Our university laboratory teaches walking control and needs a small biped walking robot for its courses and student projects.
We order five a year, and the first must be with students next term.

1. It walks forward on two legs on hard, level indoor floors, at least 35 mm per step and no more than 5 s per step.
2. It can stand balanced on either foot, because students stop it in mid-step.
3. A new group should get it walking in one afternoon, so give them few things to control at once.
4. Students must be able to see how the legs work while it walks.
5. It fits a shelf bay 360 mm wide and 450 mm high, with moving parts at their ends of travel.
6. It weighs no more than 1.8 kg, so that one hand can catch it.
7. It runs 1.5 h on our stock camcorder packs: 7.2 V, 2.2 Ah, 38.4 x 20.5 x 70.8 mm, with two 2 mm sockets 28 mm apart in one end. Students change packs without tools.
8. Our course software needs a 68332 processor with 1 MB of RAM. Provide a display, four keys, infrared remote control, and 9-pin serial and 25-pin parallel ports reached from above.
9. It reports its lean forward and sideways, to at least 25 degrees each way.
10. It carries our blue USB camera lead, tied on and unconnected, for a later camera. That loose lead doesn't count in the size.
11. Parts and labour should stay under 4,000 euros each, with no money for moulds or dies.
12. The maker is a general prototype shop with printing, welding, sheet work, machining, routing and laser cutting. It buys in castings, mouldings, plating and circuit boards.

## Design

**What one foot has to carry**

A first estimate from the sizes is 1.3 kg. Adding up the pieces, with every loose lead, gives nearer 1.58 kg, so I size for that: 1.58 x 9.81 = 15.5 N on one leg. The hard case is sideways balance. The centre of mass must come over one sole and stay there while the other leg goes round.

**Three motors**

1. **One motor per leg.** Separate hip and knee motors would make five with the sideways shift, each with its own gearbox, bridge and control loop. One crank per leg gives students one angle to command and serves the price. The cost is a fixed foot path.

2. **A moving weight for balance.** Interleaved soles, each reaching under the body, would save the third motor, but they can catch on each other when a step falls short. Instead the battery slides sideways. The 100 g pack alone moves the centre of mass by 100 x 100 / 1580 = 6 mm, yet the sole's inner edge is 12.5 mm from the middle. So the slide motor, hanger and a steel weight ride along, 384 g in all: 384 x 100 / 1580 = 24 mm. Leaving the 101 g motor on the frame would cut that to 18 mm.

**Turning a crank into a step**

3. **Crank, rod and swivel guide.** The crank pin runs at 23 mm radius. Its rod slides through a guide 70.7 mm from the crank axis, so it strokes 46 mm and swings 19 degrees each way. The rod's lower end steers a 107 mm thigh and a 112 mm shin.

4. **Rod.** It is 2.5 mm piano wire. With 169 mm below the guide and pinned ends it buckles at pi² x 205,000 x 1.92 / 169² = 136 N, against an allowance of 30 N. A 2 mm wire would buckle at 56 N. Both ends are soldered, as hard wire takes a cut thread badly.

5. **Leg drive.** The need is 30 N x 23 mm = 0.69 N m. The 6 V coreless motor gives 5 mN m continuously: 5 x 246 x 0.6 = 0.74 N m through its gearbox, rated 0.7. Peak is 1.0 N m at 0.98 A. A notch in the crank disc gives each encoder its zero.

6. **Tight leg joints.** Play leans the robot inward. Steel pins run with 0.03 mm of play in 10 mm long reamed bores, so each joint tips only 3 mrad.

7. **Feet.** The soles are 56 mm wide on legs 81 mm apart, which leaves 25 mm between them. Ankles have no motor. Soft foam at the toe and 70 Shore rubber at the heel limit them, and the standing shin rests on the heel rubber.

**Weight over the standing foot**

8. **Uneven travel.** Sensors and leads on the right pull the centre of mass about 3.6 mm that way. A 75 g steel weight, 52 mm left of the carriage's middle, returns most of it. Uneven travel makes up part of the rest: 104 mm left and 100 mm right in the gait, 2 mm short of the rubber buffers.

9. **Track.** Two rollers run on top of the deck and one below. At either buffer the outer roller stands 128 mm out, and 131 mm once the buffer has given 3 mm, which sets the deck's length at 265 mm. The deck is 8 mm thick, with windows to save mass.

10. **Slide drive.** The same motor with a 43:1 gearbox turns a 6 mm radius pinion on an acetal rack: 5 x 43 x 0.7 / 6 = 25 N, rated 20 N. Gravity on the 384 g carriage at 10 degrees of tilt asks 0.7 N. Speed decides the ratio: crossing 204 mm in 1.9 s takes 107 mm/s of the 110 available. A dowel in a groove behind the rack holds the mesh.

**Clear plates without tooling**

11. **Frame.** Five sets a year can't pay for moulds, and printed plates would hide the legs. Side plates, deck, front bar and controller plate are routed from clear polycarbonate, which is tough enough for pressed pins and tapped edges. Shins are laser-cut acrylic; thighs are routed acrylic, faced to thickness.

12. **Metal.** Soles, carriage plate, hanger and lead supports are laser-cut 5052 sheet, bent where needed. Pins are turned from 303 stainless steel.

**Power, signals and moving leads**

13. **Pack.** It stands in the hanger's hook, held by tape. Two sprung pins in a forked block enter its sockets, and a knurled nut clamps the fork.

14. **Controller.** The 68332 board stands at the front with its display, keys and infrared receiver, and both ports on its top edge. Two inclinometers read 30 degrees each way. The camera lead is tied to the controller's posts.

15. **Rolling loops.** The slide's high-flex ribbon rolls 205 mm between clamps, at 18 mm radius or more. The battery lead rolls 155 mm at 9 mm or more, under a rail that keeps it off the lower roller.

16. **Finding the middle.** A latching reed switch tells which side the carriage is on at switch-on, so once both feet have been jogged down it creeps toward the middle and takes its zero there.

**Making**

- Routed: frame plates, front bar, thighs, contact block and stop block.
- Laser-cut: shins, pads, cushions and aluminium sheet.
- Turned: pins, sleeves, axles, rollers, guides, crank discs, rod spacers, pinion shaft and motor flange.
- Milled: ankle lugs and rack. Hobbed: pinion. Sawn: trim weight and cross rod. Cut from wire: push rods.
- Bought: gearmotors, battery, display, sensors, ball links, connectors and fasteners.

**Assembly and service**

1. Build each side plate with its hip pin, motor, crank and leg. Thread the rod through its guide before soldering on the upper end.
2. Join the sides with the cross rod and front bar.
3. Set the carriage on the deck from behind; the lower roller and rack then keep it there. Add the lead supports and battery.
4. Screw the deck to the side plates, then fit the controller.
5. Plug in and tie the leads.
6. To change a pack, unwind the tape, slacken the knurled nut and lift the contact block.

**Check against the brief**

1. Step: 43 mm in about 4.3 s, estimated; to be tested.
2. One-foot balance: about 12 mm inside the left sole and 13 mm inside the right. Play and flex may take 4 mm, an estimate; to be tested.
3. Few controls: three motors. The afternoon is to be tested with students.
4. Visible legs: met.
5. Size: met, 403 mm high as it stands, and at the very most 107 + 112 + 9 + 210 = 438 mm of the 450 mm, with a leg straight and the controller's top right above the hip; about 320 mm of the 360 mm wide with the carriage at its hard stops.
6. Mass: met, even at 1.58 kg.
7. Running time: 7.2 x 2.2 / 8 W = 2.0 h on paper; to be tested. Pack change without tools: met.
8. Display, keys, infrared receiver and ports: met. The remote's handset isn't in the model yet and must be chosen and added. Processor and RAM: to be confirmed, as the board's chips aren't drawn.
9. Lean: to be tested. The sensors read 30 degrees each way about their own zero, so each zero must be set within 5 degrees of level at fitting.
10. Camera lead: met.
11. Price: not costed; parts and labour must be priced against the 4,000 euros before release. Three motors of one type, sheet parts and no tooling serve it. No moulds or dies: met.
12. Shop: met, with circuit boards and plating bought in, and the pinion too if the shop can't hob gears. Delivery by next term: not shown; it needs delivery times for the gearmotors and circuit boards, and the shop's own.

Trade-offs and open points:

- A yielding floor eats the balance margin, so the robot needs a hard one.
- The heel rubber must meet the shin within about half a degree; a 0.5 mm shim under its pad changes the stance by 1 degree.
- The leg motors have almost no continuous reserve at 30 N, so the rod's load through a whole step must be worked out before release. If it is higher, the legs need a stronger motor.
- A stalled motor draws about 1.07 A through ribbon cores rated 1 A, and can itself take only 0.98 x 0.74 / 1.0 = 0.73 A for long. Students will rewrite the software, so cutting a stall isn't left to it: on the controller board each motor bridge has its own comparator and timer, which switch it off once its motor has drawn more than 0.73 A for 2 s. Only the power switch resets them. Walking and standing on one foot stay clear of this by only 0.05 A, as the 30 N allowance draws 0.98 x 0.69 / 1.0 = 0.68 A; the 2 s don't help, as a crank can turn for over 4 s without a rest. Like the board's other chips, the comparators and timers aren't drawn, so the cut-out is to be tested before release, with a blocked motor and in walking. A leg that is switched off may give way under the robot. That stays open: work out whether the unpowered gearbox holds the standing leg; if not, the crank needs a brake.
- There is no brake and no emergency stop beyond the power switch. Whether that will do for courses is still to be asked of the laboratory.

design.py (build123d, millimetres) builds the pieces and their assembly, and ends with product, the parts list, where each made piece names the folder of its shop programs. Its other words: bodies: what moves as one, the first standing still; joins: how the copies of a body hold; joints: a tree, each at 0 in the pose drawn; stops: copies that meet at the end of a range; loops: pins that close a linkage; couples: gears, screws, belts and cables; cables: drawn only; order: each copy with the way it comes from, and how far; show: about six seconds of the product at work; bends: pressed aside as the other moves; yearly: how many are made in a year; spec: the ratings, loads, sizes and flows of such a product; drives: what moves each axis; balances: it walks, flies, swims or balances. Part 1 of 3:

FILE: design.py
"""Small biped: one gearmotor walks each leg through a crank and a guided push rod, a third shifts the battery over the standing foot."""
from math import acos, atan2, cos, degrees, pi, radians, sin, sqrt, tan

from build123d import *


# ---------------------------------------------------------------- sizes
# The frame's origin is the middle of the hip axis; points in its side view are (back, up).
CLEAR = {2: 2.2, 3: 3.2, 4: 4.3}                    # close clearance holes
PITCH = {2: 0.4, 2.5: 0.45, 3: 0.5, 4: 0.7}
SUNK_HEAD = {2: 4.48}                               # ISO 10642
LEAD_IN = 0.3
RUN = 0.05                                          # play of a pin in its reamed hole
LEG_RUN = 0.03                                      # the same at hip, knee and ankle, whose play leans the robot on one foot

# Linkage
HIP = (0, 0)
CRANK = (16.5, 50.5)
GUIDE = (26.5, -19.5)
CRANK_R = 23
ROD_L = 217
THIGH_L = 107
SHIN_L = 112
SHIN_HEEL = (77.5, 50)                              # rod pin, along and behind the knee-ankle line
LEG_X = 40.5
CRANK_POSE = {"right": 241, "left": 7}              # degrees from straight back, upward
SIDES = {"right": -1, "left": 1}

# Frame
PLATE_T = 6
PLATE_X = 50                                        # inner faces
PLATE_FRONT, PLATE_BACK, PLATE_BOTTOM, PLATE_TOP = -30, 36.5, -31.5, 97
PLATE_KNEE, PLATE_TOE = 62, -5                      # the front edge slants between these
PLATE_R = 7
TIE_ROD, TIE_ROD_D = (-14, 24), 8
TIE_TAP = 12
BAR, BAR_W = (-22, 90), 12
BAR_SCREW_X = 28
BAR_PINS, BAR_PIN_D, BAR_PIN_L = [(-3.5, -3.5), (3.5, 3.5)], 2, 12      # dowels in each end of the bar set the controller's lean
SPIGOT_D = 5
DECK_L, DECK_T, DECK_Z = 265, 8, 85
DECK_FRONT, DECK_BACK = 4, 57
DECK_TOP = DECK_Z + DECK_T
DECK_SCREW_Y, DECK_TAP = (8.5, 32), 9
DECK_END_HOLE_Y, DECK_END_HOLE_D, DECK_END_HOLE_L = 27, 4, 8
UPPER_TRACK_Y, LOWER_TRACK_Y = 52.2, 45.2
TRACK_W, TRACK_DEPTH = 6.4, 1
DECK_WINDOWS = [(11, 46.5), (59.5, 95)]             # from and to, on each side; they lighten the deck
WINDOW_FRONT, WINDOW_BACK, WINDOW_R = 11, 39.5, 4
ARM_W, ARM_T, ARM_R = 20, 2, 2                      # the lead arm carries the home switch and the fixed end of the battery's loop
ARM_FRONT, ARM_WEB, ARM_BACK, ARM_BOTTOM = 22, 34, 56, 56
ARM_SCREWS = [(-5, 26), (5, 26)]
RAIL_ROOT_W, RAIL_W, RAIL_END = 14, 7, -100         # its tapered rail keeps that loop down, clear of the lower roller
HOME_Y, HOME_SCREW_X, MAGNET_Z = 43, 7, 62          # a latching reed switch, and its magnet on the hanger
MAGNET_D, MAGNET_T = 6, 2
CLIP_W, CLIP_BORE, CLIP_WALL, CLIP_REACH = 8, 4.6, 1.2, 10      # P-clip; from its stud to the lead
CLIP_RISE = CLIP_BORE / 2 + CLIP_WALL
ARM_CLIP, HANGER_CLIP = (0, 42.5), (-5, 41.5)       # their clinch studs; the hanger's as (x, z)
BOOM_X, BOOM_W, BOOM_TOP, BOOM_BACK = 30, 10, 136, 96           # the ribbon boom reaches over the carriage, behind the display
BOOM_FOOT_W, BOOM_FOOT_H, BOOM_SCREW_X = 20, 9, 5
LOOP_Y = 82                                         # the slide ribbon rolls in this plane, round the gearhead
CLAMP_W, CLAMP_L, CLAMP_T, CLAMP_SLIT, CLAMP_SCREW_Y = 10, 28, 4.5, 2, 10       # flat cable clamp
INDEX = (22.5, 73.5)                                # the index sensor looks through the plate here
INDEX_WINDOW_D = 10.5
INDEX_W, INDEX_H, INDEX_RISE = 27, 18, 2
INDEX_SENSOR_W, INDEX_SENSOR_H, INDEX_SPACER_H = 7, 6, 3        # on its spacer the sensor stands 1 from the crank disc
INDEX_HOLES = [(-10, -3), (10, -3)]
INDEX_PADS_X, INDEX_PADS_Y = 9, 6.5                 # the lead's pads, at both ends
TILT_SENSOR, ROLL_SENSOR = (8, 26), (-109, 82.5)    # on the right plate; on the deck's front edge (x, z)

# Gearmotors
GEAR_D, GEAR_BOSS_D, GEAR_BOSS_L = 24, 13, 2
GEAR_L = {"leg": 59.5, "slide": 51.5}
GEAR_RATIO = {"leg": 246, "slide": 43}
GEAR_PCD, GEAR_TAP = 20, 5
SHAFT_D, SHAFT_L, SHAFT_FLAT = 6, 11.5, 2.5
MOTOR_D, MOTOR_L = 22, 24.2
CAP_L, CAP_SLIT = 6, 4.5

# Crank, rod and leg
DISC_D, DISC_T, DISC_X = 54, 2, 44
HUB_D, HUB_L = 12, 7.5
SET_SCREW_Z = 4
NOTCH_W, NOTCH_DEPTH, NOTCH_ANGLE = 5, 9, 95
ROD_D = 2.5                                         # piano wire, plain and soldered at both ends; in the gait the guide bends it with 250 MPa at most
LINK_L, LINK_EYE_D, LINK_W, LINK_SHANK_D, LINK_TAP = 23, 9, 3.5, 4.5, 14
ROD_FROM, ROD_TO = 43, ROD_L - LINK_L + LINK_TAP    # from the lower ball; the rod is soldered home on the floors of both sockets
BALL_D, BALL_W = 6, 6
COUPLER_FROM, COUPLER_NECK, COUPLER_TO, COUPLER_D = 14, 37, 55, 3.5
GUIDE_D, GUIDE_L, GUIDE_BORE = 8, 15.5, 2.6
GUIDE_JOURNAL_L = PLATE_T + 0.5                     # end float beyond the sheet's 5% in thickness
THIGH_W, THIGH_T = 17, 10                           # faced to thickness
THIGH_HOLES, THIGH_HOLE_D = 9, 8
PIN_D, PIN_L = 7, THIGH_T + 0.2                     # with the end float
COLLAR_D, COLLAR_L = 11, PLATE_X - LEG_X - PIN_L / 2
HIP_PRESS, PIN_TAP = 0.03, 7
SHIN_SEAT_D, SHIN_SEAT_PLAY = 5, 0.02               # a sleeve's spigots locate the shin plates
SHIN_T, SHIN_R = 3, 5.5
SHIN_WINDOWS = [([(30, 8), (62, 8), (62, 31.5)], 3), ([(80.5, 7.5), (92, 7.5), (80.5, 22)], 2.5)]
SPACER_D, SPACER_L = 5, (PIN_L - BALL_W) / 2

# Foot; its origin is on the floor under the ankle
ANKLE_H = 9
SOLE_W, SOLE_T, SOLE_TOE, SOLE_HEEL = 56, 2, -28, 69
SOLE_LIP, SOLE_LIP_ANGLE, SOLE_R = 7.5, 15, 1.5
SOLE_SLOT_W, SOLE_SLOT = 8, (13, 23)
BEND_R = 2
LUG_R, LUG_TOE, LUG_HEEL, LUG_HEEL_H = 5, -7.5, 12, 3.5
LUG_SCREW_Y, LUG_TAP = (-5, 8.5), 4                 # either side of the bore; the front thread is blind
PAD_T, PAD_INSET, CUSHION_T = {"toe": 3, "heel": 5}, 0.5, 12
CUSHIONS = {"toe": (27, 17, -16.5), "heel": (24, 32, 42.5)}   # width, length, middle
PAD_SCREW_Y = (-9, 9)                               # from the heel pad's middle; a shim of 0.5 under the pad stands the robot 1 degree further forward
SHIN_LEAN = (-7, 35)                                # forward from upright, with either cushion pressed in; the shin meets them at -2.8 and 16

# Weight slide
TRAVEL = {"right": 102, "left": 106}                # to the buffers; further to the left, as sensors and leads hang on the right
OVER_TRAVEL, SLIDE_POSE = 2, 88                     # the gait stays so far short of the buffers
MODULE, PRESSURE_ANGLE, BACKLASH = 1, 20, 0.25
RACK_TEETH, RACK_W, RACK_H, RACK_Y = 70, 12, 12, 19
RACK_L = RACK_TEETH * pi * MODULE
RACK_SCREW_X, RACK_TAP = [teeth * pi * MODULE for teeth in (-32, 0, 32)], 7     # each under a tooth
RACK_SCREW_Y = 18
POCKET_W, POCKET_DEPTH, POCKET_WALL, POCKET_SHORT = 5.5, 7, 1.5, 6      # two pockets lighten the rack from below, and end so far short of its screws
KEEPER_D, KEEPER_L, KEEPER_Z = 3, 20, 98.5          # a dowel under the pinion runs in a groove in the rack's back, and holds the mesh
KEEPER_SEAT_D = KEEPER_D - 0.02                     # an undersize dowel reamer
GROOVE_W, GROOVE_DEPTH = KEEPER_D + 0.2, 3.5
PINION_TEETH, PINION_SHIFT, PINION_W = 12, 0.4, 11
PINION_R = PINION_TEETH * MODULE / 2
PINION_Z = DECK_TOP + RACK_H - MODULE + PINION_R + PINION_SHIFT * MODULE
PINION_SEAT_D, PINION_PRESS, PINION_NECK_D = 5, 0.08, 8
CARRIAGE_Y, CARRIAGE_T = 42, 3                      # its back face
CARRIAGE_W, CARRIAGE_BOTTOM, CARRIAGE_SHOULDER, CARRIAGE_TOP, CARRIAGE_R = 74, 94.5, 118, 132, 5
TAIL_END, TAIL_H, TAIL_R = 63, 10, 1                # the plate's tail runs to the left behind the rack, and carries the trim weight
TRIM_X, TRIM_L, TRIM_W, TRIM_H = 52, 28, 30, 12     # of flat bar; it offsets the sensors and leads on the right
TRIM_Z, TRIM_LIP = CARRIAGE_BOTTOM + TAIL_H / 2, 1.5            # its lip rests on the tail
TRIM_SCREW_X, TRIM_CLEAR, TRIM_TAP = 6, 3.4, 6
CARRIAGE_BORE = GEAR_BOSS_D + 0.2                   # clears the gearhead's boss
FLANGE_D, FLANGE_T = 25, 3
FLANGE_NOTCH_W = KEEPER_D + 1
DRIVE_HUB_L, DRIVE_SET_Z = 11.5, 6.5
DRIVE_HUB_Y = CARRIAGE_Y - GEAR_BOSS_L - 0.5
DRIVE_NECK_L = DRIVE_HUB_Y - DRIVE_HUB_L - RACK_Y - PINION_W / 2
ROLLER_D, ROLLER_W = 20, 6
ROLLER_X = {"right": 26, "left": 22}                # each stays on the deck at its side's hard stop
ROLLERS = [*((s * ROLLER_X[side], DECK_TOP - TRACK_DEPTH + ROLLER_D / 2) for side, s in SIDES.items()), (0, DECK_Z + TRACK_DEPTH - ROLLER_D / 2)]
ROLLER_TRACKS = [UPPER_TRACK_Y, UPPER_TRACK_Y, LOWER_TRACK_Y]
AXLE_D, AXLE_BODY_D, AXLE_L = 6, 9, 16
AXLE_JOURNAL_L = AXLE_L - (UPPER_TRACK_Y - LOWER_TRACK_Y)
AXLE_SET = 0.8                                      # the lower axle is set up its slot until its roller just touches the deck
HANGER_Y, HANGER_T = CARRIAGE_Y + AXLE_L, 2
HANGER_WAIST = 11.5                                 # half its width behind the deck: it meets the deck's ear when a buffer has given 3, with the roller still on its track
HANGER_ROWS = [(14, 48), (9, 60), (9, 72), (HANGER_WAIST, 82), (HANGER_WAIST, 95), (32, 95), (32, 108)]     # half width, height
STOP_W, STOP_BACK, STOP_SCREW_X, STOP_TAP = 16, 96, 4.5, 9      # the block whose flat sides meet the buffers
STOP_FRONT = HANGER_Y + HANGER_T
BUFFER_D, BUFFER_L, BUFFER_STUD, BUFFER_Y = 8, 8, 6, 65         # they face the travel, on ears of the deck
EAR_X = {side: travel + STOP_W / 2 + BUFFER_L for side, travel in TRAVEL.items()}
EAR_W, EAR_BACK, EAR_R = {"right": 8, "left": DECK_L / 2 - EAR_X["left"]}, 70, 3.5      # the left ear runs to the deck's end
HANGER_FLOOR, HANGER_LIP, HANGER_NOTCH_D = -31, 12, 26
HANGER_WINDOW = (18, -19, 36)                       # width, from, to
BATTERY_W, BATTERY_T, BATTERY_H = 38.4, 20.5, 70.8  # NP-F550
TERMINAL_X, TERMINAL_Y, TERMINAL_D, TERMINAL_L = 14, 5, 2, 5    # the NP-F pack's sockets
PACK_PAD = (26, 16, 2)                              # a rubber seat between the hook's bends, which lifts the pack above them
BATTERY_TOP = HANGER_FLOOR + HANGER_T + PACK_PAD[2] + BATTERY_H
CONTACT_W, CONTACT_T, CONTACT_H = 38, 10, 8         # the block that holds two sprung pins in the sockets
FORK_W, FORK_H, FORK_SLOT_W, FORK_FLOAT = 12, 15, 3.4, 1.5      # its fork drops over a stud, until the block stands on the pack, and a knurled nut clamps it
CONTACT_STUD, CONTACT_STUD_L = (-5, 8), 18          # off the middle, so that the block fits one way round only
CONTACT_PIN_D, CONTACT_PIN_L, FUSE_L = 3, 10, 8
HOOK_W = BATTERY_T + 1
TAPE_T, TAPE_FROM, TAPE_TO = 0.3, -10, 25

# Controller; its origin is the front bar's axis, and the board's is the middle of its back face
LEAN = 3.5                                          # set back on the bar, against the frame's forward lean
MOUNT_W, MOUNT_BOTTOM, MOUNT_TOP = 96, -7, 25
MOUNT_NOTCHES, MOUNT_NOTCH_R = [(62, MOUNT_TOP, 7), (42, MOUNT_BOTTOM, 12)], 3.5      # width, edge and depth; behind the boards, they lighten the plate
POST_L, PCB_T = 25, 1.6
BOARD_W, BOARD_H, BOARD_Z = 91, 102, 49
LCD_Y, LCD_W, LCD_H, LCD_GAP = 1.5, 90, 75, 10
LCD_HOLES = [(x, LCD_Y + y) for y in (-34, 34) for x in (-39, 39)]
POSTS = [(x, BOARD_Z + y) for x, y in LCD_HOLES[:2]]
BEZEL_W, BEZEL_H, BEZEL_T, SCREEN_W, SCREEN_H = 82, 60, 6.2, 65, 44
LCD_HEADER = (-18, -32.5)
KEY_W, KEY_PITCH, KEY_Y = 12.6, 13.2, -43.5
KEYS = [((k - 1.5) * KEY_PITCH, KEY_Y) for k in range(4)]
POWER_SWITCH, RESET_KEY, MICROPHONE, TRIMMER = (31, -43.5), (39.5, -44), (-33.5, -45), (-41, -45)
SWITCH_W, SWITCH_L, SWITCH_H, SWITCH_PITCH, SWITCH_DRILL = 6.6, 12.7, 6.4, 4.7, 1.85      # C&K 1101
DSUB = {9: (-30, 24.99, 16.9), 25: (17, 47.04, 39)}  # x, screw spacing and shell width, IEC 60807-3
DSUB_H, DSUB_L = 12.5, 11.5
DSUB_LOCK = 4.94                                    # board locks and first row of pins, from the edge
IR_EYE = (13, 44.5)
RIBBON_SOCKETS = {"right": (-12, -22), "left": (12, -22), "slide": (8, 29), "sensors": (-18, 29)}
LEAD_SOCKETS = {"right": (-32, -22), "left": (32, -22), "infrared": (36, 22), "home": (-32, -14.5)}
POWER_SOCKET = (36, -10)
ADAPTER_W, ADAPTER_H, ADAPTER_Z, ADAPTER_GAP = 38, 47, -6.5, 2
ADAPTER_HOLES = [(-14.5, 19), (14.5, 19)]
ADAPTER_WIDE = {"right": (-9.3, -7.5), "left": (9.3, -7.5)}
ADAPTER_NARROW = {"right": (-11, -18.5), "left": (11, -18.5)}
MOTOR_PEG_X, MOTOR_PEG_Y, MOTOR_PEG_D = 4.98, -2.75, 1.5     # the Picoflex header's two pegs, from the middle of its pins
PIN_PITCH, HEADER_T, RIBBON_PITCH, RIBBON_T = 2.54, 2.5, 1.27, 0.9
# Ways of the ribbons. All three motors have the same, from their encoders to the controller, and a ten-way plug does no harm in a wrong socket.
MOTOR_WAYS = ("M1", "+5V", "ENC_A", "ENC_B", "GND", "M2")
SENSOR_WAYS = (None, "+5V", None, None, "GND", None, "PITCH", "GND", "ROLL", "GND")

BASE = (Align.CENTER, Align.CENTER, Align.MIN)
TOP = (Align.CENTER, Align.CENTER, Align.MAX)


# ---------------------------------------------------------------- shared features
def at(point, z_dir=(0, 0, 1), x_dir=None):
    return Location(Plane(origin=point, z_dir=z_dir, x_dir=x_dir))


def tap_drill(d):
    return d - PITCH[d]


def drill_depth(d, thread):
    return thread + 3 * PITCH[d]


def tapped_hole(d, thread):
    """A blind thread that runs down from z = 0, with the tap drill's hole and point below it."""
    core, depth = tap_drill(d) / 2, drill_depth(d, thread)
    with BuildPart(mode=Mode.PRIVATE) as hole:
        with BuildSketch(Plane.XZ):
            Polygon((0, 0), (0, -depth - core * tan(radians(31))), (core, -depth), (core, -thread), (d / 2, -thread), (d / 2, 0), align=None)
        revolve(axis=Axis.Z)
    return hole.part


def seat(d, length):
    """A reamed or bored hole from z = 0 up, with a lead-in at each mouth."""
    r = d / 2
    with BuildPart(mode=Mode.PRIVATE) as hole:
        with BuildSketch(Plane.XZ):
            Polygon((0, 0), (r + LEAD_IN, 0), (r, LEAD_IN), (r, length - LEAD_IN), (r + LEAD_IN, length), (0, length), align=None)
        revolve(axis=Axis.Z)
    return hole.part


def stepped(*steps, lead_in=LEAD_IN):
    """The half section of a turned pin from (diameter, length) steps along +z, both ends chamfered."""
    points, z = [(0, 0)], 0
    for d, length in steps:
        points += [(d / 2, z), (d / 2, z + length)]
        z += length
    with BuildSketch(mode=Mode.PRIVATE) as section:
        Polygon(*points, (0, z), align=None)
        ends = [v for v in section.vertices() if v.X > 0 and (abs(v.Y) < 1e-6 or abs(v.Y - z) < 1e-6)]
        if lead_in:
            chamfer(ends, lead_in)
    return Plane.XZ * section.sketch


def rounded(corners, radius):
    """The outline that runs at a radius round the given corners."""
    with BuildSketch(mode=Mode.PRIVATE) as outline:
        Polygon(*corners, align=None)
        offset(amount=radius)
    return outline.sketch


def gear_screws():
    return [(GEAR_PCD / 2 * cos(radians(a)), GEAR_PCD / 2 * sin(radians(a))) for a in (90, 210, 330)]


# ---------------------------------------------------------------- frame
def side_plate_outline():
    with BuildSketch(mode=Mode.PRIVATE) as outline:
        Polygon((PLATE_TOE, PLATE_BOTTOM), (PLATE_BACK, PLATE_BOTTOM), (PLATE_BACK, DECK_Z), (DECK_FRONT - 4, DECK_Z), (DECK_FRONT - 4, PLATE_TOP),
                (PLATE_FRONT, PLATE_TOP), (PLATE_FRONT, PLATE_KNEE), align=None)
        fillet(outline.vertices().group_by(Axis.Y)[0], PLATE_R)
        fillet([v for v in outline.vertices() if abs(v.Y - PLATE_KNEE) < 1e-6], 60)
        fillet([v for v in outline.vertices() if v.Y > DECK_Z - 1 and v.X < DECK_FRONT], 3.5)
    return outline.sketch


def bar_pins():
    """Where the front bar's dowels stand in the side plate."""
    return [tuple(Vector(BAR) + Vector(p).rotate(Axis.Z, -LEAN))[:2] for p in BAR_PINS]


def make_side_plate():
    """One piece serves both sides; the inclinometer's hole stays empty on the left."""
    with BuildPart() as plate:
        extrude(side_plate_outline(), PLATE_T)
        with Locations(CRANK):
            add(seat(GEAR_BOSS_D, PLATE_T), mode=Mode.SUBTRACT)
            with Locations(*gear_screws()):
                Hole(CLEAR[2] / 2)
        with Locations(HIP):
            add(seat(PIN_D, PLATE_T), mode=Mode.SUBTRACT)
        with Locations(GUIDE):
            add(seat(SPIGOT_D, PLATE_T), mode=Mode.SUBTRACT)
        with Locations(*bar_pins()):
            Hole(BAR_PIN_D / 2)
        with Locations(TIE_ROD, BAR, TILT_SENSOR):
            Hole(CLEAR[4] / 2)
        with Locations(INDEX):
            Hole(INDEX_WINDOW_D / 2)
            with Locations(*INDEX_HOLES):
                Hole(2 / 2)
        with Locations(*[at((y, DECK_Z, PLATE_T / 2), (0, 1, 0)) for y in DECK_SCREW_Y]):
            add(tapped_hole(3, DECK_TAP), mode=Mode.SUBTRACT)
    return plate.part


def make_cross_rod():
    with BuildPart() as rod:
        revolve(stepped((TIE_ROD_D, 2 * PLATE_X)), Axis.Z)
        with Locations(at((0, 0, 0), (0, 0, -1)), at((0, 0, 2 * PLATE_X))):
            add(tapped_hole(4, TIE_TAP), mode=Mode.SUBTRACT)
    return rod.part


BAR_PIN_HOLES = [((s * PLATE_X, up, -back), s) for s in (-1, 1) for back, up in BAR_PINS]
BAR_PIN_DEPTH = BAR_PIN_L - PLATE_T + 1.5


def make_front_bar():
    """Its screw holes for the controller plate run along z."""
    with BuildPart() as bar:
        Box(2 * PLATE_X, BAR_W, BAR_W)
        with Locations((-BAR_SCREW_X, 0), (BAR_SCREW_X, 0)):
            Hole(4 / 2)
        with Locations(*[at((s * PLATE_X, 0, 0), (s, 0, 0)) for s in (-1, 1)]):
            add(tapped_hole(4, TIE_TAP), mode=Mode.SUBTRACT)
        with Locations(*[at(point, (s, 0, 0)) for point, s in BAR_PIN_HOLES]):
            Hole(BAR_PIN_D / 2, BAR_PIN_DEPTH)
    return bar.part


DECK_SCREWS = [(s * (PLATE_X + PLATE_T / 2), y) for s in (-1, 1) for y in DECK_SCREW_Y]


BOOM_SCREWS = [(BOOM_X + s * BOOM_SCREW_X, DECK_Z + DECK_T / 2) for s in (-1, 1)]


def deck_outline():
    with BuildSketch(mode=Mode.PRIVATE) as outline:
        with Locations((0, (DECK_FRONT + DECK_BACK) / 2)):
            Rectangle(DECK_L, DECK_BACK - DECK_FRONT)
        for side, s in SIDES.items():
            with Locations((s * (EAR_X[side] + EAR_W[side] / 2), (DECK_BACK + EAR_BACK) / 2)):
                Rectangle(EAR_W[side], EAR_BACK - DECK_BACK)
        fillet([v for v in outline.vertices() if abs(v.Y - DECK_BACK) < 1e-6 and abs(v.X) < DECK_L / 2 - 1], EAR_R)
        for start, stop in DECK_WINDOWS:
            with Locations(*[(s * (start + stop) / 2, (WINDOW_FRONT + WINDOW_BACK) / 2) for s in (-1, 1)]):
                RectangleRounded(stop - start, WINDOW_BACK - WINDOW_FRONT, WINDOW_R, mode=Mode.SUBTRACT)
    return outline.sketch


def make_deck():
    with BuildPart() as deck:
        extrude(deck_outline(), DECK_T)
        with Locations((0, LOWER_TRACK_Y, 0), (0, UPPER_TRACK_Y, DECK_T)):
            Box(DECK_L, TRACK_W, 2 * TRACK_DEPTH, mode=Mode.SUBTRACT)
        with Locations(*DECK_SCREWS, *[(x, RACK_SCREW_Y) for x in RACK_SCREW_X]):
            Hole(CLEAR[3] / 2)
        with Locations(*ARM_SCREWS):
            Hole(3 / 2)
        with Locations(at((0, BUFFER_Y, DECK_T / 2), (1, 0, 0))):
            Hole(3 / 2)
        with Locations(*[at((x, DECK_FRONT, z - DECK_Z), (0, -1, 0)) for x, z in BOOM_SCREWS]):
            Hole(3 / 2, WINDOW_FRONT - DECK_FRONT + 1)
        with Locations(*[at((s * DECK_L / 2, DECK_END_HOLE_Y, DECK_T / 2), (s, 0, 0)) for s in (-1, 1)]):
            add(tapped_hole(DECK_END_HOLE_D, DECK_END_HOLE_L), mode=Mode.SUBTRACT)
    return deck.part


def rack_pockets():
    with BuildSketch(mode=Mode.PRIVATE) as pockets:
        for start, stop in zip(RACK_SCREW_X, RACK_SCREW_X[1:]):
            with Locations(((start + stop) / 2, POCKET_WALL + (POCKET_W - RACK_W) / 2)):
                SlotOverall(stop - start - 2 * POCKET_SHORT, POCKET_W)
    return pockets.sketch


def make_rack():
    """A tooth gap lies half a pitch from each end."""
    slope, half = tan(radians(PRESSURE_ANGLE)), pi * MODULE / 4 + BACKLASH / 2
    tip, root = half + MODULE * slope, half - 1.25 * MODULE * slope
    with BuildPart() as rack:
        Box(RACK_L, RACK_W, RACK_H, align=BASE)
        with BuildSketch(Plane.XZ):
            with GridLocations(pi * MODULE, 1, RACK_TEETH, 1):
                Polygon((-root, RACK_H - 2.25 * MODULE), (root, RACK_H - 2.25 * MODULE), (tip, RACK_H), (-tip, RACK_H), align=None)
        extrude(amount=RACK_W, both=True, mode=Mode.SUBTRACT)
        with Locations((0, RACK_W / 2, KEEPER_Z - DECK_TOP)):
            Box(RACK_L, 2 * GROOVE_DEPTH, GROOVE_W, mode=Mode.SUBTRACT)
        extrude(rack_pockets(), POCKET_DEPTH, mode=Mode.SUBTRACT)
        with Locations(*[at((x, RACK_SCREW_Y - RACK_Y, 0), (0, 0, -1)) for x in RACK_SCREW_X]):
            add(tapped_hole(3, RACK_TAP), mode=Mode.SUBTRACT)
    return rack.part


HOME_SCREWS = [(s * HOME_SCREW_X, HOME_Y) for s in (-1, 1)]


def lead_arm_outline(front):
    """The arm seen from above, from the given front edge."""
    with BuildSketch(mode=Mode.PRIVATE) as outline:
        Polygon((-ARM_W / 2, front), (ARM_W / 2, front), (ARM_W / 2, ARM_BACK), (RAIL_END, ARM_BACK), (RAIL_END, ARM_BACK - RAIL_W),
                ((RAIL_END - ARM_W / 2) / 2, ARM_BACK - RAIL_W), (-ARM_W / 2, ARM_BACK - RAIL_ROOT_W), align=None)
        fillet(outline.vertices(), ARM_R)
    return outline.sketch


def make_lead_arm():
    """A strip bent to a Z, with the rail along its lower end; in the frame's coordinates."""
    outside = [(ARM_WEB + ARM_T, DECK_Z), (ARM_WEB, ARM_BOTTOM)]
    inside = [(ARM_WEB, DECK_Z - ARM_T), (ARM_WEB + ARM_T, ARM_BOTTOM + ARM_T)]
    with BuildPart() as arm:
        with BuildSketch(Plane.YZ) as section:
            Polygon((ARM_FRONT, DECK_Z), (ARM_FRONT, DECK_Z - ARM_T), inside[0], outside[1], (ARM_BACK, ARM_BOTTOM), (ARM_BACK, ARM_BOTTOM + ARM_T), inside[1], outside[0], align=None)
            for corners, radius in ((inside, BEND_R), (outside, BEND_R + ARM_T)):
                fillet([section.vertices().sort_by_distance((*corner, 0))[0] for corner in corners], radius)
        extrude(amount=DECK_L / 2, both=True)
        extrude(lead_arm_outline(ARM_FRONT), DECK_TOP, mode=Mode.INTERSECT)
        with Locations(*ARM_SCREWS):
            Hole(CLEAR[3] / 2, DECK_Z)
        with Locations(ARM_CLIP):
            Hole(3 / 2, DECK_Z)
        with Locations(*HOME_SCREWS):
            Hole(2 / 2, DECK_Z)
    return arm.part


CLAMP_SCREWS_Y = [LOOP_Y + s * CLAMP_SCREW_Y for s in (-1, 1)]


def boom_outline(top):
    """The boom seen from the front, up to the given height."""
    half = [(BOOM_FOOT_W / 2, DECK_Z), (BOOM_FOOT_W / 2, DECK_Z + BOOM_FOOT_H), (BOOM_W / 2, DECK_Z + 2 * BOOM_FOOT_H), (BOOM_W / 2, top)]
    with BuildSketch(mode=Mode.PRIVATE) as outline:
        Polygon(*[(BOOM_X + x, z) for x, z in half], *[(BOOM_X - x, z) for x, z in reversed(half)], align=None)
        fillet([v for v in outline.vertices() if v.Y < top - 1], ARM_R)
        with Locations(*BOOM_SCREWS):
            Circle(CLEAR[3] / 2, mode=Mode.SUBTRACT)
    return outline.sketch


def make_ribbon_boom():
    """A strip bent to an L, which stands on the deck's front edge; in the frame's coordinates."""
    front = DECK_FRONT - ARM_T
    with BuildPart() as boom:
        extrude(Plane.YZ * strip_section([(BOOM_BACK, BOOM_TOP), (front, BOOM_TOP), (front, DECK_Z)], ARM_T), DECK_L / 2, both=True)
        extrude(Plane.XZ * boom_outline(BOOM_TOP + 2), DECK_L / 2, both=True, mode=Mode.INTERSECT)
        with Locations(*[(BOOM_X, y, BOOM_TOP) for y in CLAMP_SCREWS_Y]):
            Hole(CLEAR[3] / 2, 2 * ARM_T)
    return boom.part


ADAPTER_SCREWS = [(x, ADAPTER_Z + y) for x, y in ADAPTER_HOLES]


def controller_plate_outline():
    with BuildSketch(mode=Mode.PRIVATE) as outline:
        with Locations((0, (MOUNT_TOP + MOUNT_BOTTOM) / 2)):
            RectangleRounded(MOUNT_W, MOUNT_TOP - MOUNT_BOTTOM, 1)
        for width, edge, depth in MOUNT_NOTCHES:
            with Locations((0, edge)):
                RectangleRounded(width, 2 * depth, MOUNT_NOTCH_R, mode=Mode.SUBTRACT)
    return outline.sketch


def make_controller_plate():
    with BuildPart() as plate:
        extrude(controller_plate_outline(), PLATE_T)
        with Locations((-BAR_SCREW_X, 0), (BAR_SCREW_X, 0)):
            Hole(CLEAR[4] / 2)
        with Locations(*POSTS):
            Hole(CLEAR[3] / 2)
        with Locations(*ADAPTER_SCREWS):
            Hole(3 / 2)
    return plate.part


# ---------------------------------------------------------------- legs
def make_crank_disc():
    """The crank pin stands on +x, and the set screw opposite."""
    with BuildPart() as crank:
        revolve(stepped((DISC_D, DISC_T), (HUB_D, HUB_L)), Axis.Z)
        add(seat(SHAFT_D, DISC_T + HUB_L), mode=Mode.SUBTRACT)
        with Locations((CRANK_R, 0)):
            Hole(3 / 2)
        with BuildSketch():
            with PolarLocations(DISC_D / 2, 1, NOTCH_ANGLE):
                SlotOverall(2 * NOTCH_DEPTH, NOTCH_W)
        extrude(amount=DISC_T, mode=Mode.SUBTRACT)
        with Locations(at((0, 0, SET_SCREW_Z), (-1, 0, 0))):
            Cylinder(3 / 2, HUB_D, align=BASE, mode=Mode.SUBTRACT)
    return crank.part


GUIDE_HOLE_Z = GUIDE_L - (PLATE_X - LEG_X)
GUIDE_STEPS = [(GUIDE_D, GUIDE_L), (SPIGOT_D - RUN, GUIDE_JOURNAL_L)]


def make_rod_guide():
    """It swivels in the side plate, and the push rod slides through it along x."""
    with BuildPart() as guide:
        revolve(stepped(*GUIDE_STEPS), Axis.Z)
        with Locations(at((0, 0, GUIDE_HOLE_Z), (1, 0, 0))):
            Hole(GUIDE_BORE / 2)
        with Locations((0, 0, GUIDE_L + GUIDE_JOURNAL_L)):
            add(tapped_hole(3, PIN_TAP), mode=Mode.SUBTRACT)
    return guide.part


def make_push_rod():
    with BuildPart() as rod:
        revolve(stepped((ROD_D, ROD_TO - ROD_FROM)), Axis.Z)
    return rod.part


# Spigots are faced flush with the measured sheet, so that the screws pull up on steel and leave the clear plastics unstressed.
HIP_PIN_L = PIN_L + COLLAR_L + PLATE_T
HIP_PIN_STEPS = [(PIN_D - LEG_RUN, PIN_L), (COLLAR_D, COLLAR_L), (PIN_D + HIP_PRESS, PLATE_T)]
SLEEVE_STEPS = [(SHIN_SEAT_D - SHIN_SEAT_PLAY, SHIN_T), (PIN_D - LEG_RUN, PIN_L), (SHIN_SEAT_D - SHIN_SEAT_PLAY, SHIN_T)]


def make_hip_pin():
    with BuildPart() as pin:
        revolve(stepped(*HIP_PIN_STEPS), Axis.Z)
        with Locations(at((0, 0, 0), (0, 0, -1)), at((0, 0, HIP_PIN_L))):
            add(tapped_hole(3, PIN_TAP), mode=Mode.SUBTRACT)
    return pin.part


def make_pivot_sleeve():
    with BuildPart() as sleeve:
        revolve(stepped(*SLEEVE_STEPS), Axis.Z)
        Hole(3 / 2)
    return sleeve.part


def make_rod_spacer():
    with BuildPart() as spacer:
        Cylinder(SPACER_D / 2, SPACER_L, align=BASE)
        Hole(CLEAR[3] / 2)
    return spacer.part


THIGH_HOLE_X = [THIGH_L * (k + 1) / (THIGH_HOLES + 1) for k in range(THIGH_HOLES)]


def thigh_outline():
    with BuildSketch(mode=Mode.PRIVATE) as outline:
        SlotCenterPoint((THIGH_L / 2, 0), (THIGH_L, 0), THIGH_W)
    return outline.sketch


def make_thigh():
    with BuildPart() as thigh:
        extrude(thigh_outline(), THIGH_T)
        with Locations((0, 0), (THIGH_L, 0)):
            add(seat(PIN_D, THIGH_T), mode=Mode.SUBTRACT)
        with Locations(*[(x, 0) for x in THIGH_HOLE_X]):
            Hole(THIGH_HOLE_D / 2)
    return thigh.part


SHIN_PINS = [(0, 0), (SHIN_L, 0), SHIN_HEEL]


def make_shin_plate():
    with BuildPart() as shin:
        with BuildSketch():
            add(rounded(SHIN_PINS, SHIN_R))
            for corners, radius in SHIN_WINDOWS:
                add(rounded(corners, radius), mode=Mode.SUBTRACT)
            with Locations(*SHIN_PINS[:2]):
                Circle(SHIN_SEAT_D / 2, mode=Mode.SUBTRACT)
            with Locations(SHIN_HEEL):
                Circle(CLEAR[3] / 2, mode=Mode.SUBTRACT)
        extrude(amount=SHIN_T)
    return shin.part


def strip_section(corners, thickness):
    """The edge view of bent sheet whose outer faces run through the corners, turning left."""
    with BuildSketch(mode=Mode.PRIVATE) as section:
        with BuildLine():
            FilletPolyline(*corners, radius=BEND_R + thickness)
            offset(amount=thickness, side=Side.LEFT)
        make_face()
    return section.sketch


SOLE_SETBACK = (BEND_R + SOLE_T) * tan(radians(SOLE_LIP_ANGLE / 2))

SOLE_SCREW_Y = [*LUG_SCREW_Y, *(CUSHIONS["heel"][2] + y for y in PAD_SCREW_Y)]


def sole_slot():
    with BuildSketch(mode=Mode.PRIVATE) as slot:
        with Locations((0, sum(SOLE_SLOT) / 2)):
            RectangleRounded(SOLE_SLOT_W, SOLE_SLOT[1] - SOLE_SLOT[0], 1)
    return slot.sketch


def make_sole():
    lip = Vector(SOLE_SETBACK + SOLE_LIP, 0).rotate(Axis.Z, SOLE_LIP_ANGLE)
    corner = Vector(SOLE_HEEL + SOLE_SETBACK, 0)
    with BuildPart() as sole:
        extrude(Plane.YZ * strip_section([(SOLE_TOE, 0), corner, corner + lip], SOLE_T), SOLE_W / 2, both=True)
        fillet([e for e in sole.edges() if abs(e.length - SOLE_T) < 1e-6 and not SOLE_TOE + 1 < e.center().Y < SOLE_HEEL + SOLE_LIP - 1], SOLE_R)
        with BuildSketch():
            add(sole_slot())
        extrude(amount=SOLE_T, mode=Mode.SUBTRACT)
        with Locations(*[at((0, y, 0), (0, 0, -1)) for y in SOLE_SCREW_Y]):
            CounterSinkHole(CLEAR[2] / 2, SUNK_HEAD[2] / 2, counter_sink_angle=90)
    return sole.part


LUG_H = ANKLE_H - SOLE_T


def lug_outline():
    with BuildSketch(mode=Mode.PRIVATE) as outline:
        with BuildLine():
            Polyline((LUG_TOE, 0), (LUG_TOE, -LUG_H), (LUG_HEEL, -LUG_H), (LUG_HEEL, LUG_HEEL_H - LUG_H), (LUG_R, LUG_HEEL_H - LUG_H), (LUG_R, 0))
            RadiusArc((LUG_R, 0), (0, LUG_R), -LUG_R)
            Line((0, LUG_R), (LUG_TOE + LUG_R, LUG_R))
            RadiusArc((LUG_TOE + LUG_R, LUG_R), (LUG_TOE, 0), -LUG_R)
        make_face()
        fillet([v for v in outline.vertices() if abs(v.X - LUG_R) < 1e-6 and v.Y < -1], 2.2)
    return outline.sketch


def make_ankle_lug():
    with BuildPart() as lug:
        extrude(lug_outline(), THIGH_T)
        add(seat(PIN_D, THIGH_T), mode=Mode.SUBTRACT)
        with Locations(at((LUG_SCREW_Y[0], -LUG_H, THIGH_T / 2), (0, -1, 0))):
            add(tapped_hole(2, LUG_TAP), mode=Mode.SUBTRACT)
        with Locations(at((LUG_SCREW_Y[1], -LUG_H, THIGH_T / 2), (0, 1, 0))):
            Cylinder(2 / 2, LUG_H, align=BASE, mode=Mode.SUBTRACT)
    return lug.part


def block(width, length, thickness):
    with BuildPart() as piece:
        with BuildSketch():
            RectangleRounded(width, length, 0.5)
        extrude(amount=thickness)
    return piece.part


def make_toe_pad():
    return block(*[v - 2 * PAD_INSET for v in CUSHIONS["toe"][:2]], PAD_T["toe"])


def make_heel_pad():
    with BuildPart() as pad:
        add(block(*[v - 2 * PAD_INSET for v in CUSHIONS["heel"][:2]], PAD_T["heel"]))
        with Locations(*[(0, y) for y in PAD_SCREW_Y]):
            Hole(2 / 2)
    return pad.part


def make_toe_cushion():
    return block(*CUSHIONS["toe"][:2], CUSHION_T)


def make_heel_cushion():
    return block(*CUSHIONS["heel"][:2], CUSHION_T)


# ---------------------------------------------------------------- weight slide
TRIM_SCREWS = [(TRIM_X + s * TRIM_SCREW_X, TRIM_Z) for s in (-1, 1)]


def make_carriage_plate():
    half, tail_top = CARRIAGE_W / 2, CARRIAGE_BOTTOM + TAIL_H
    with BuildPart() as plate:
        with BuildSketch() as outline:
            Polygon((-half, CARRIAGE_BOTTOM), (TAIL_END, CARRIAGE_BOTTOM), (TAIL_END, tail_top), (half, tail_top),
                    (half, CARRIAGE_SHOULDER), (0, CARRIAGE_TOP), (-half, CARRIAGE_SHOULDER), align=None)
            fillet(outline.vertices().group_by(Axis.Y)[-1], 30)
            fillet([v for v in outline.vertices() if v.X < 1 - half or abs(v.Y - CARRIAGE_SHOULDER) < 1e-6], CARRIAGE_R)
            fillet([v for v in outline.vertices() if v.X > 0 and v.Y < tail_top + 1], TAIL_R)
            with Locations((0, PINION_Z)):
                Circle(CARRIAGE_BORE / 2, mode=Mode.SUBTRACT)
                with Locations(*gear_screws()):
                    Circle(CLEAR[2] / 2, mode=Mode.SUBTRACT)
            with Locations(*ROLLERS[:2]):
                Circle(CLEAR[3] / 2, mode=Mode.SUBTRACT)
            with Locations(*TRIM_SCREWS):
                Circle(TRIM_CLEAR / 2, mode=Mode.SUBTRACT)
            with Locations((0, KEEPER_Z)):
                Circle(KEEPER_SEAT_D / 2, mode=Mode.SUBTRACT)
        extrude(amount=CARRIAGE_T)
    return plate.part

def make_trim_weight():
    """The floor of its rebate, z = 0, lies on the back of the carriage plate's tail."""
    with BuildPart() as weight:
        with Locations((0, -TAIL_H / 2, TRIM_LIP)):
            Box(TRIM_L, TRIM_H, TRIM_W, align=(Align.CENTER, Align.MIN, Align.MAX))
        Box(TRIM_L, TAIL_H, TRIM_LIP, align=BASE, mode=Mode.SUBTRACT)
        with Locations((-TRIM_SCREW_X, 0), (TRIM_SCREW_X, 0)):
            add(tapped_hole(3, TRIM_TAP), mode=Mode.SUBTRACT)
    return weight.part


def hanger_outline(bottom):
    """The hanger seen from the front, down to the given height."""
    right = [(HANGER_ROWS[0][0], bottom), *HANGER_ROWS]
    width, low, high = HANGER_WINDOW
    with BuildSketch(mode=Mode.PRIVATE) as outline:
        Polygon(*right, *[(-x, z) for x, z in reversed(right)], align=None)
        fillet([v for v in outline.vertices() if v.Y > 0], 4)
        with Locations((0, PINION_Z)):
            Circle(HANGER_NOTCH_D / 2, mode=Mode.SUBTRACT)
        with Locations(*ROLLERS[:2]):
            Circle(CLEAR[3] / 2, mode=Mode.SUBTRACT)
        with Locations(ROLLERS[2]):
            SlotCenterToCenter(2 * AXLE_SET, CLEAR[3], rotation=90, mode=Mode.SUBTRACT)
        with Locations((0, (low + high) / 2)):
            RectangleRounded(width, high - low, 2, mode=Mode.SUBTRACT)
    return outline.sketch


HOOK_OUTSIDE = HOOK_W + 2 * HANGER_T
HANGER_STUD = (CONTACT_STUD[0], BATTERY_TOP + CONTACT_STUD[1])
STOP_SCREWS = [(s * STOP_SCREW_X, DECK_Z + DECK_T / 2) for s in (-1, 1)]


def make_battery_hanger():
    """Its front face is y = 0, and its hook opens behind."""
    path = [(0, HANGER_ROWS[-1][1]), (0, HANGER_FLOOR), (HOOK_OUTSIDE, HANGER_FLOOR), (HOOK_OUTSIDE, HANGER_FLOOR + HANGER_LIP)]
    with BuildPart() as hanger:
        extrude(Plane.YZ * strip_section(path, HANGER_T), CARRIAGE_W / 2, both=True)
        extrude(Plane.XZ * hanger_outline(HANGER_FLOOR - 1), 2 * HOOK_OUTSIDE, both=True, mode=Mode.INTERSECT)
        with Locations(*[at((x, 0, z), (0, 1, 0)) for x, z in (HANGER_STUD, HANGER_CLIP)]):
            Hole(3 / 2, 2 * HANGER_T)
        with Locations(*[at((x, 0, z), (0, -1, 0)) for x, z in STOP_SCREWS]):
            CounterSinkHole(CLEAR[2] / 2, SUNK_HEAD[2] / 2, 2 * HANGER_T, 90)
    return hanger.part


def stop_block_outline():
    with BuildSketch(mode=Mode.PRIVATE) as outline:
        with Locations((0, (STOP_FRONT + STOP_BACK) / 2)):
            RectangleRounded(STOP_W, STOP_BACK - STOP_FRONT, 0.5)
    return outline.sketch


def make_stop_block():
    """It stands out behind the hanger, level with the deck, and carries the ribbon's moving clamp."""
    with BuildPart() as stop:
        extrude(stop_block_outline(), DECK_T)
        with Locations(*[(0, y) for y in CLAMP_SCREWS_Y]):
            Hole(CLEAR[3] / 2)
        with Locations(*[at((x, STOP_FRONT, z - DECK_Z), (0, -1, 0)) for x, z in STOP_SCREWS]):
            add(tapped_hole(2, STOP_TAP), mode=Mode.SUBTRACT)
    return stop.part


def make_battery_pad():
    return block(*PACK_PAD)


TERMINALS = [(s * TERMINAL_X, TERMINAL_Y) for s in (-1, 1)]


def contact_block_outline():
    """Without the fork's slot."""
    with BuildSketch(mode=Mode.PRIVATE) as outline:
        Rectangle(CONTACT_W, CONTACT_H, align=(Align.CENTER, Align.MIN))
        with Locations((CONTACT_STUD[0], 0)):
            Rectangle(FORK_W, FORK_H, align=(Align.CENTER, Align.MIN))
        fillet([v for v in outline.vertices() if v.Y > CONTACT_H / 2], 2.5)
    return outline.sketch


def make_contact_block():
    """It stands on the pack with its edge y = 0; its face z = 0 is under the nut."""
    x, y = CONTACT_STUD
    with BuildPart() as holder:
        with BuildSketch():
            add(contact_block_outline())
            SlotCenterPoint((x, 0), (x, y + FORK_FLOAT), FORK_SLOT_W, mode=Mode.SUBTRACT)
        extrude(amount=CONTACT_T)
        with Locations(*[at((x, 0, CONTACT_T - back), (0, 1, 0)) for x, back in TERMINALS]):
            Hole(CONTACT_PIN_D / 2)
    return holder.part


ROLLER_HUB_L = AXLE_JOURNAL_L - TRACK_W


def make_roller():
    with BuildPart() as roller:
        revolve(stepped((ROLLER_D, ROLLER_W), (AXLE_BODY_D, ROLLER_HUB_L)), Axis.Z)
        add(seat(AXLE_D, ROLLER_W + ROLLER_HUB_L), mode=Mode.SUBTRACT)
    return roller.part


AXLE_STEPS = [(AXLE_D - 2 * RUN, AXLE_JOURNAL_L), (AXLE_BODY_D, AXLE_L - AXLE_JOURNAL_L)]


def make_roller_axle():
    with BuildPart() as axle:
        revolve(stepped(*AXLE_STEPS), Axis.Z)
        Hole(3 / 2)
    return axle.part


def make_motor_flange():
    with BuildPart() as flange:
        revolve(stepped((FLANGE_D, FLANGE_T)), Axis.Z)
        Hole(GEAR_BOSS_D / 2)
        with Locations(*gear_screws()):
            Hole(CLEAR[2] / 2)
        with BuildSketch():
            SlotCenterPoint((0, -FLANGE_D / 2), (0, KEEPER_Z - PINION_Z), FLANGE_NOTCH_W)
        extrude(amount=FLANGE_T, mode=Mode.SUBTRACT)
    return flange.part


DRIVE_STEPS = [(HUB_D, DRIVE_HUB_L), (PINION_NECK_D, DRIVE_NECK_L), (PINION_SEAT_D + PINION_PRESS, PINION_W + 0.5)]


def make_pinion_shaft():
    """The set screw stands on -x. The pinion's seat is knurled, and drawn plain"""
    with BuildPart() as shaft:
        revolve(stepped(*DRIVE_STEPS), Axis.Z)
        Hole(3 / 2)
        Cylinder(SHAFT_D / 2, DRIVE_HUB_L, align=BASE, mode=Mode.SUBTRACT)
        Cone(SHAFT_D / 2 + LEAD_IN, SHAFT_D / 2, LEAD_IN, align=BASE, mode=Mode.SUBTRACT)
        with Locations(at((0, 0, DRIVE_SET_Z), (-1, 0, 0))):
            Cylinder(3 / 2, HUB_D, align=BASE, mode=Mode.SUBTRACT)
    return shaft.part


PINION_TIP = PINION_R + (1 + PINION_SHIFT) * MODULE


def make_pinion():
    """Involute teeth, the first on +x."""
    angle = radians(PRESSURE_ANGLE)
    base, root = PINION_R * cos(angle), PINION_TIP - 2.25 * MODULE
    thickness = MODULE * (pi / 2 + 2 * PINION_SHIFT * tan(angle))

    def flank(r, side):
        lean = acos(min(base / r, 1))
        half = thickness / (2 * PINION_R) + tan(angle) - angle - tan(lean) + lean
        return r * cos(half), side * r * sin(half)

    radii = [base + (PINION_TIP - base) * k / 5 for k in range(6)]
    with BuildSketch() as tooth:
        with BuildLine():
            for side in (-1, 1):
                Spline(*[flank(r, side) for r in radii])
                Line(flank(root - 0.5, side), flank(base, side))
            ThreePointArc(flank(PINION_TIP, -1), (PINION_TIP, 0), flank(PINION_TIP, 1))
            Line(flank(root - 0.5, -1), flank(root - 0.5, 1))
        make_face()
    with BuildPart() as pinion:
        with BuildSketch():
            Circle(root)
            with PolarLocations(0, PINION_TEETH):
                add(tooth.sketch)
        extrude(amount=PINION_W)
        add(seat(PINION_SEAT_D, PINION_W), mode=Mode.SUBTRACT)
    return pinion.part


# ---------------------------------------------------------------- boards, bare
def bare_board(width, height, holes, screw, rise=0):
    with BuildPart() as board:
        with Locations((0, rise)):
            Box(width, height, PCB_T, align=BASE)
        with Locations(*holes):
            Hole(CLEAR[screw] / 2)
    return board.part


def make_controller_board():
    locks = [(x + s * screws / 2, BOARD_H / 2 - DSUB_LOCK) for x, screws, _ in DSUB.values() for s in (-1, 1)]
    with BuildPart() as board:
        add(bare_board(BOARD_W, BOARD_H, LCD_HOLES + locks, 3))
        with Locations(POWER_SWITCH), GridLocations(1, SWITCH_PITCH, 1, 3):
            Hole(SWITCH_DRILL / 2)
    return board.part


def make_adapter_board():
    with BuildPart() as board:
        add(bare_board(ADAPTER_W, ADAPTER_H, ADAPTER_HOLES, 3))
        with Locations(*[(x + s * MOTOR_PEG_X, y + MOTOR_PEG_Y) for x, y in ADAPTER_NARROW.values() for s in (-1, 1)]):
            Hole(MOTOR_PEG_D / 2)
    return board.part


def make_index_board():
    return bare_board(INDEX_W, INDEX_H, INDEX_HOLES, 2, INDEX_RISE)


# ---------------------------------------------------------------- bought: gearmotors, shaft along +z from the mounting face
GEAR_FRONT, CARRIER_D = 7, 17


def make_gearhead(kind):
    """The steel sleeve is ring gear and motor seat in one."""
    length = GEAR_L[kind]
    with BuildPart() as case:
        Cylinder(GEAR_D / 2, length, align=TOP)
        Cylinder((GEAR_BOSS_D - RUN) / 2, GEAR_BOSS_L, align=BASE)
        with Locations((0, 0, -3.5)):
            Torus(GEAR_D / 2, 0.3, mode=Mode.SUBTRACT)
        with Locations((0, GEAR_D / 2 + 0.3, 8 - length)):
            Sphere(0.8, mode=Mode.SUBTRACT)         # the punch mark that stakes the motor in
        Hole((SHAFT_D + RUN) / 2)
        with Locations((0, 0, -GEAR_FRONT)):
            Cylinder(CARRIER_D / 2 + 1, length, align=TOP, mode=Mode.SUBTRACT)
        with Locations((0, 0, MOTOR_L - length)):
            Cylinder(MOTOR_D / 2, MOTOR_L, align=TOP, mode=Mode.SUBTRACT)
        with Locations(*gear_screws()):
            Cylinder(2 / 2, GEAR_TAP, align=TOP, mode=Mode.SUBTRACT)
    return case.part


def make_gearhead_output(kind):
    """Shaft and planet carriers; the flat looks along -x."""
    stack = GEAR_L[kind] - MOTOR_L - GEAR_FRONT - 0.5
    with BuildPart() as output:
        with Locations((0, 0, -GEAR_FRONT - 0.1)):
            Cylinder((SHAFT_D - 0.02) / 2, GEAR_FRONT + 0.1 + SHAFT_L, align=BASE)
            Cylinder(CARRIER_D / 2, stack, align=TOP)
        chamfer(output.edges().sort_by(Axis.Z)[-1], LEAD_IN)
        with Locations((-SHAFT_FLAT, 0, SHAFT_L)):
            Box(1, SHAFT_D, SHAFT_L - GEAR_BOSS_L - 1, align=(Align.MAX, Align.CENTER, Align.MAX), mode=Mode.SUBTRACT)
        with Locations((0, 0, -GEAR_FRONT - 0.1 - stack)):
            Cylinder(3, 5, align=BASE, mode=Mode.SUBTRACT)
    return output.part


def make_motor_stator():
    """Housing, end shields and the core magnet of a coreless motor; its front face is z = 0."""
    with BuildPart() as stator:
        with BuildSketch(Plane.XZ):
            Polygon((1.02, 0), (1.02, -17), (8.4, -17), (8.4, -2), (9.8, -2), (9.8, 2 - MOTOR_L), (1.02, 2 - MOTOR_L), (1.02, -MOTOR_L),
                    (MOTOR_D / 2, -MOTOR_L), (MOTOR_D / 2, 0), align=None)
        revolve(axis=Axis.Z)
    return stator.part


def make_motor_rotor():
    """Bell winding, commutator, shaft with the sun pinion, and the encoder's magnet."""
    with BuildPart() as rotor:
        with BuildSketch(Plane.XZ):
            Polygon((0, 4.5), (0, -MOTOR_L - 2.5), (4, -MOTOR_L - 2.5), (4, -MOTOR_L - 0.5), (1, -MOTOR_L - 0.5), (1, 2.1 - MOTOR_L), (2, 2.1 - MOTOR_L), (2, -19),
                    (9.5, -19), (9.5, -3), (8.7, -3), (8.7, -17.5), (1, -17.5), (1, 0.1), (2.5, 0.1), (2.5, 4.5), align=None)
        revolve(axis=Axis.Z)
    return rotor.part


def make_encoder(ways):
    """Its ribbon leaves along +y, with way 1 on +x."""
    with BuildPart() as cap:
        Cylinder(MOTOR_D / 2, 3.5, align=TOP)
        Cylinder(8, CAP_L, align=TOP)
        fillet(cap.edges().sort_by(Axis.Z)[0], 0.8)
        Cylinder(5, 3, align=TOP, mode=Mode.SUBTRACT)
        with Locations((0, 7, -CAP_SLIT)):
            Box(ways * RIBBON_PITCH, 4, RIBBON_T, mode=Mode.SUBTRACT)
    return cap.part


# ---------------------------------------------------------------- bought: linkage, sensors, supply
def make_ball_link(bore):
    """The ball's axis is z, and the shank points along +x."""
    with BuildPart() as link:
        Cylinder(LINK_EYE_D / 2, LINK_W)
        with Locations(at((LINK_EYE_D / 2 - 0.5, 0, 0), (1, 0, 0))):
            Cone(LINK_W / 2, LINK_SHANK_D / 2, 3, align=BASE)
        with Locations(at((LINK_L, 0, 0), (1, 0, 0))):
            Cylinder(LINK_SHANK_D / 2, LINK_L - LINK_EYE_D / 2 - 2.5, align=TOP)
            Cylinder(bore / 2, LINK_TAP, align=TOP, mode=Mode.SUBTRACT)
        Sphere((BALL_D + RUN) / 2, mode=Mode.SUBTRACT)
    return link.part


def make_link_ball():
    with BuildPart() as ball:
        Sphere(BALL_D / 2)
        Cylinder(4.4 / 2, BALL_W)
        Hole((3 + RUN) / 2)
    return ball.part


def make_rod_coupler():
    with BuildPart() as coupler:
        revolve(stepped((ROD_D, COUPLER_NECK - COUPLER_FROM), (COUPLER_D, COUPLER_TO - COUPLER_NECK), lead_in=0.2), Axis.Z)
        with Locations((0, 0, ROD_FROM - COUPLER_FROM)):
            Cylinder((ROD_D + RUN) / 2, COUPLER_TO, align=BASE, mode=Mode.SUBTRACT)
    return coupler.part


SENSOR_D, SENSOR_L, SENSOR_BASE, SENSOR_STUD, SENSOR_LEAD = 25, 16, 3, PLATE_T + 2.5, 9


def make_inclinometer(stud):
    """It stands on z = 0, plain or with an M4 stud below; the lead leaves on +x."""
    with BuildPart() as sensor:
        Cylinder(SENSOR_D / 2 - 1.5, SENSOR_BASE, align=BASE)
        with Locations((0, 0, SENSOR_BASE)):
            Cylinder(SENSOR_D / 2, SENSOR_L - SENSOR_BASE, align=BASE)
        fillet(sensor.edges().sort_by(Axis.Z)[-1], 0.6)
        with Locations((0, 0, SENSOR_L)):
            Cylinder(SENSOR_D / 2 - 1, 0.3, align=TOP, mode=Mode.SUBTRACT)
        with Locations((SENSOR_LEAD, 0, SENSOR_L)):
            Cylinder(2, 3)
        if stud:
            Cylinder(4 / 2, SENSOR_STUD, align=TOP)
    return sensor.part


def make_sensor_tape():
    """It lies over the inclinometer's face and up over its top, which is +y."""
    r = SENSOR_D / 2
    with BuildPart() as tape:
        with Locations((2, 1.5, SENSOR_L)):
            Box(16, SENSOR_D - 3, TAPE_T, align=BASE)
        with Locations((2, r, SENSOR_L + TAPE_T)):
            Box(16, TAPE_T, SENSOR_L - 4, align=(Align.CENTER, Align.MIN, Align.MAX))
    return tape.part


def make_index_sensor():
    """A CNY70, with its leads as long as they stand above the board."""
    with BuildPart() as sensor:
        with GridLocations(PIN_PITCH, PIN_PITCH, 2, 2):
            Box(0.5, 0.5, INDEX_SPACER_H, align=BASE)
        with Locations((0, 0, INDEX_SPACER_H)):
            Box(INDEX_SENSOR_W, INDEX_SENSOR_W, INDEX_SENSOR_H, align=BASE)
        with Locations((0, 0, INDEX_SPACER_H + INDEX_SENSOR_H)):
            with GridLocations(2.8, 1, 2, 1):
                Cylinder(1.1, 0.6, mode=Mode.SUBTRACT)
    return sensor.part


def make_sensor_spacer():
    with BuildPart() as spacer:
        Box(INDEX_SENSOR_W, INDEX_SENSOR_W, INDEX_SPACER_H, align=BASE)
        with GridLocations(PIN_PITCH, PIN_PITCH, 2, 2):
            Hole(0.4)
    return spacer.part


HOME_FLANGE_T, HOME_L, HOME_REED = 2.7, 23, (7, 3)


def make_home_switch():
    """Its flange's holes lie on the x axis, and the reed runs along x beside them; the lead leaves on +x."""
    y, r = HOME_REED
    with BuildPart() as switch:
        with Locations((0, 1)):
            Box(HOME_L, 8, HOME_FLANGE_T, align=BASE)
        with Locations((0, y)):
            Box(HOME_L, 2 * r, 2 * r, align=BASE)
        with GridLocations(2 * HOME_SCREW_X, 1, 2, 1):
            Hole(CLEAR[2] / 2)
    return switch.part


def make_magnet():
    with BuildPart() as magnet:
        revolve(stepped((MAGNET_D, MAGNET_T), lead_in=0.15), Axis.Z)
    return magnet.part


def make_lead_clip():
    """Its screw stands on the z axis, and the lead passes along x on its +y side."""
    with BuildPart() as clip:
        with BuildSketch(Plane.YZ):
            with Locations((-CLIP_W / 2, 0)):
                Rectangle(CLIP_REACH + CLIP_W / 2, 2 * CLIP_WALL, align=Align.MIN)
            with Locations((CLIP_REACH, CLIP_RISE)):
                Circle(CLIP_RISE)
                Circle(CLIP_BORE / 2, mode=Mode.SUBTRACT)
        extrude(amount=CLIP_W / 2, both=True)
        Hole(CLEAR[3] / 2)
    return clip.part


def make_ribbon_clamp():
    """The ribbon passes along x, through mouths that flare. Screws from below draw the lid, with its brass inserts, on to the base; both are one solid"""
    with BuildPart() as clamp:
        Box(CLAMP_W, CLAMP_L, CLAMP_T, align=BASE)
        with Locations((0, 0, CLAMP_SLIT)):
            Box(CLAMP_W, 10 * RIBBON_PITCH, RIBBON_T, mode=Mode.SUBTRACT)
        fillet([e for e in clamp.edges().filter_by(Axis.Y) if e.length < CLAMP_L - 1], 1.4)
        with GridLocations(1, 2 * CLAMP_SCREW_Y, 1, 2):
            Hole(3 / 2)
    return clamp.part


def make_battery():
    """It stands on z = 0 with its flat side on y = 0 and its terminals on top."""
    with BuildPart() as battery:
        Box(BATTERY_W, BATTERY_T, BATTERY_H, align=(Align.CENTER, Align.MIN, Align.MIN))
        fillet(battery.edges().filter_by(Axis.Z).group_by(Axis.Y)[-1], 7)
        chamfer(battery.edges().group_by(Axis.Z)[0], 1.5)
        with Locations(*[(*p, BATTERY_H) for p in TERMINALS]):
            Hole(TERMINAL_D / 2, TERMINAL_L + 1)
    return battery.part


def make_contact_pin():
    """Its sprung tip points down from z = 0, and its knurled body ends in a solder cup."""
    with BuildPart() as pin:
        add(shank(TERMINAL_D + 0.04, TERMINAL_L))
        Cylinder(CONTACT_PIN_D / 2, CONTACT_PIN_L, align=BASE)
    return pin.part


def make_pack_fuse():
    return block(7, 3.5, FUSE_L)


def make_stop_buffer():
    with BuildPart() as buffer:
        Cylinder(BUFFER_D / 2, BUFFER_L, align=BASE)
        fillet(buffer.edges().sort_by(Axis.Z)[-1], 1)
        add(shank(3, BUFFER_STUD))
    return buffer.part
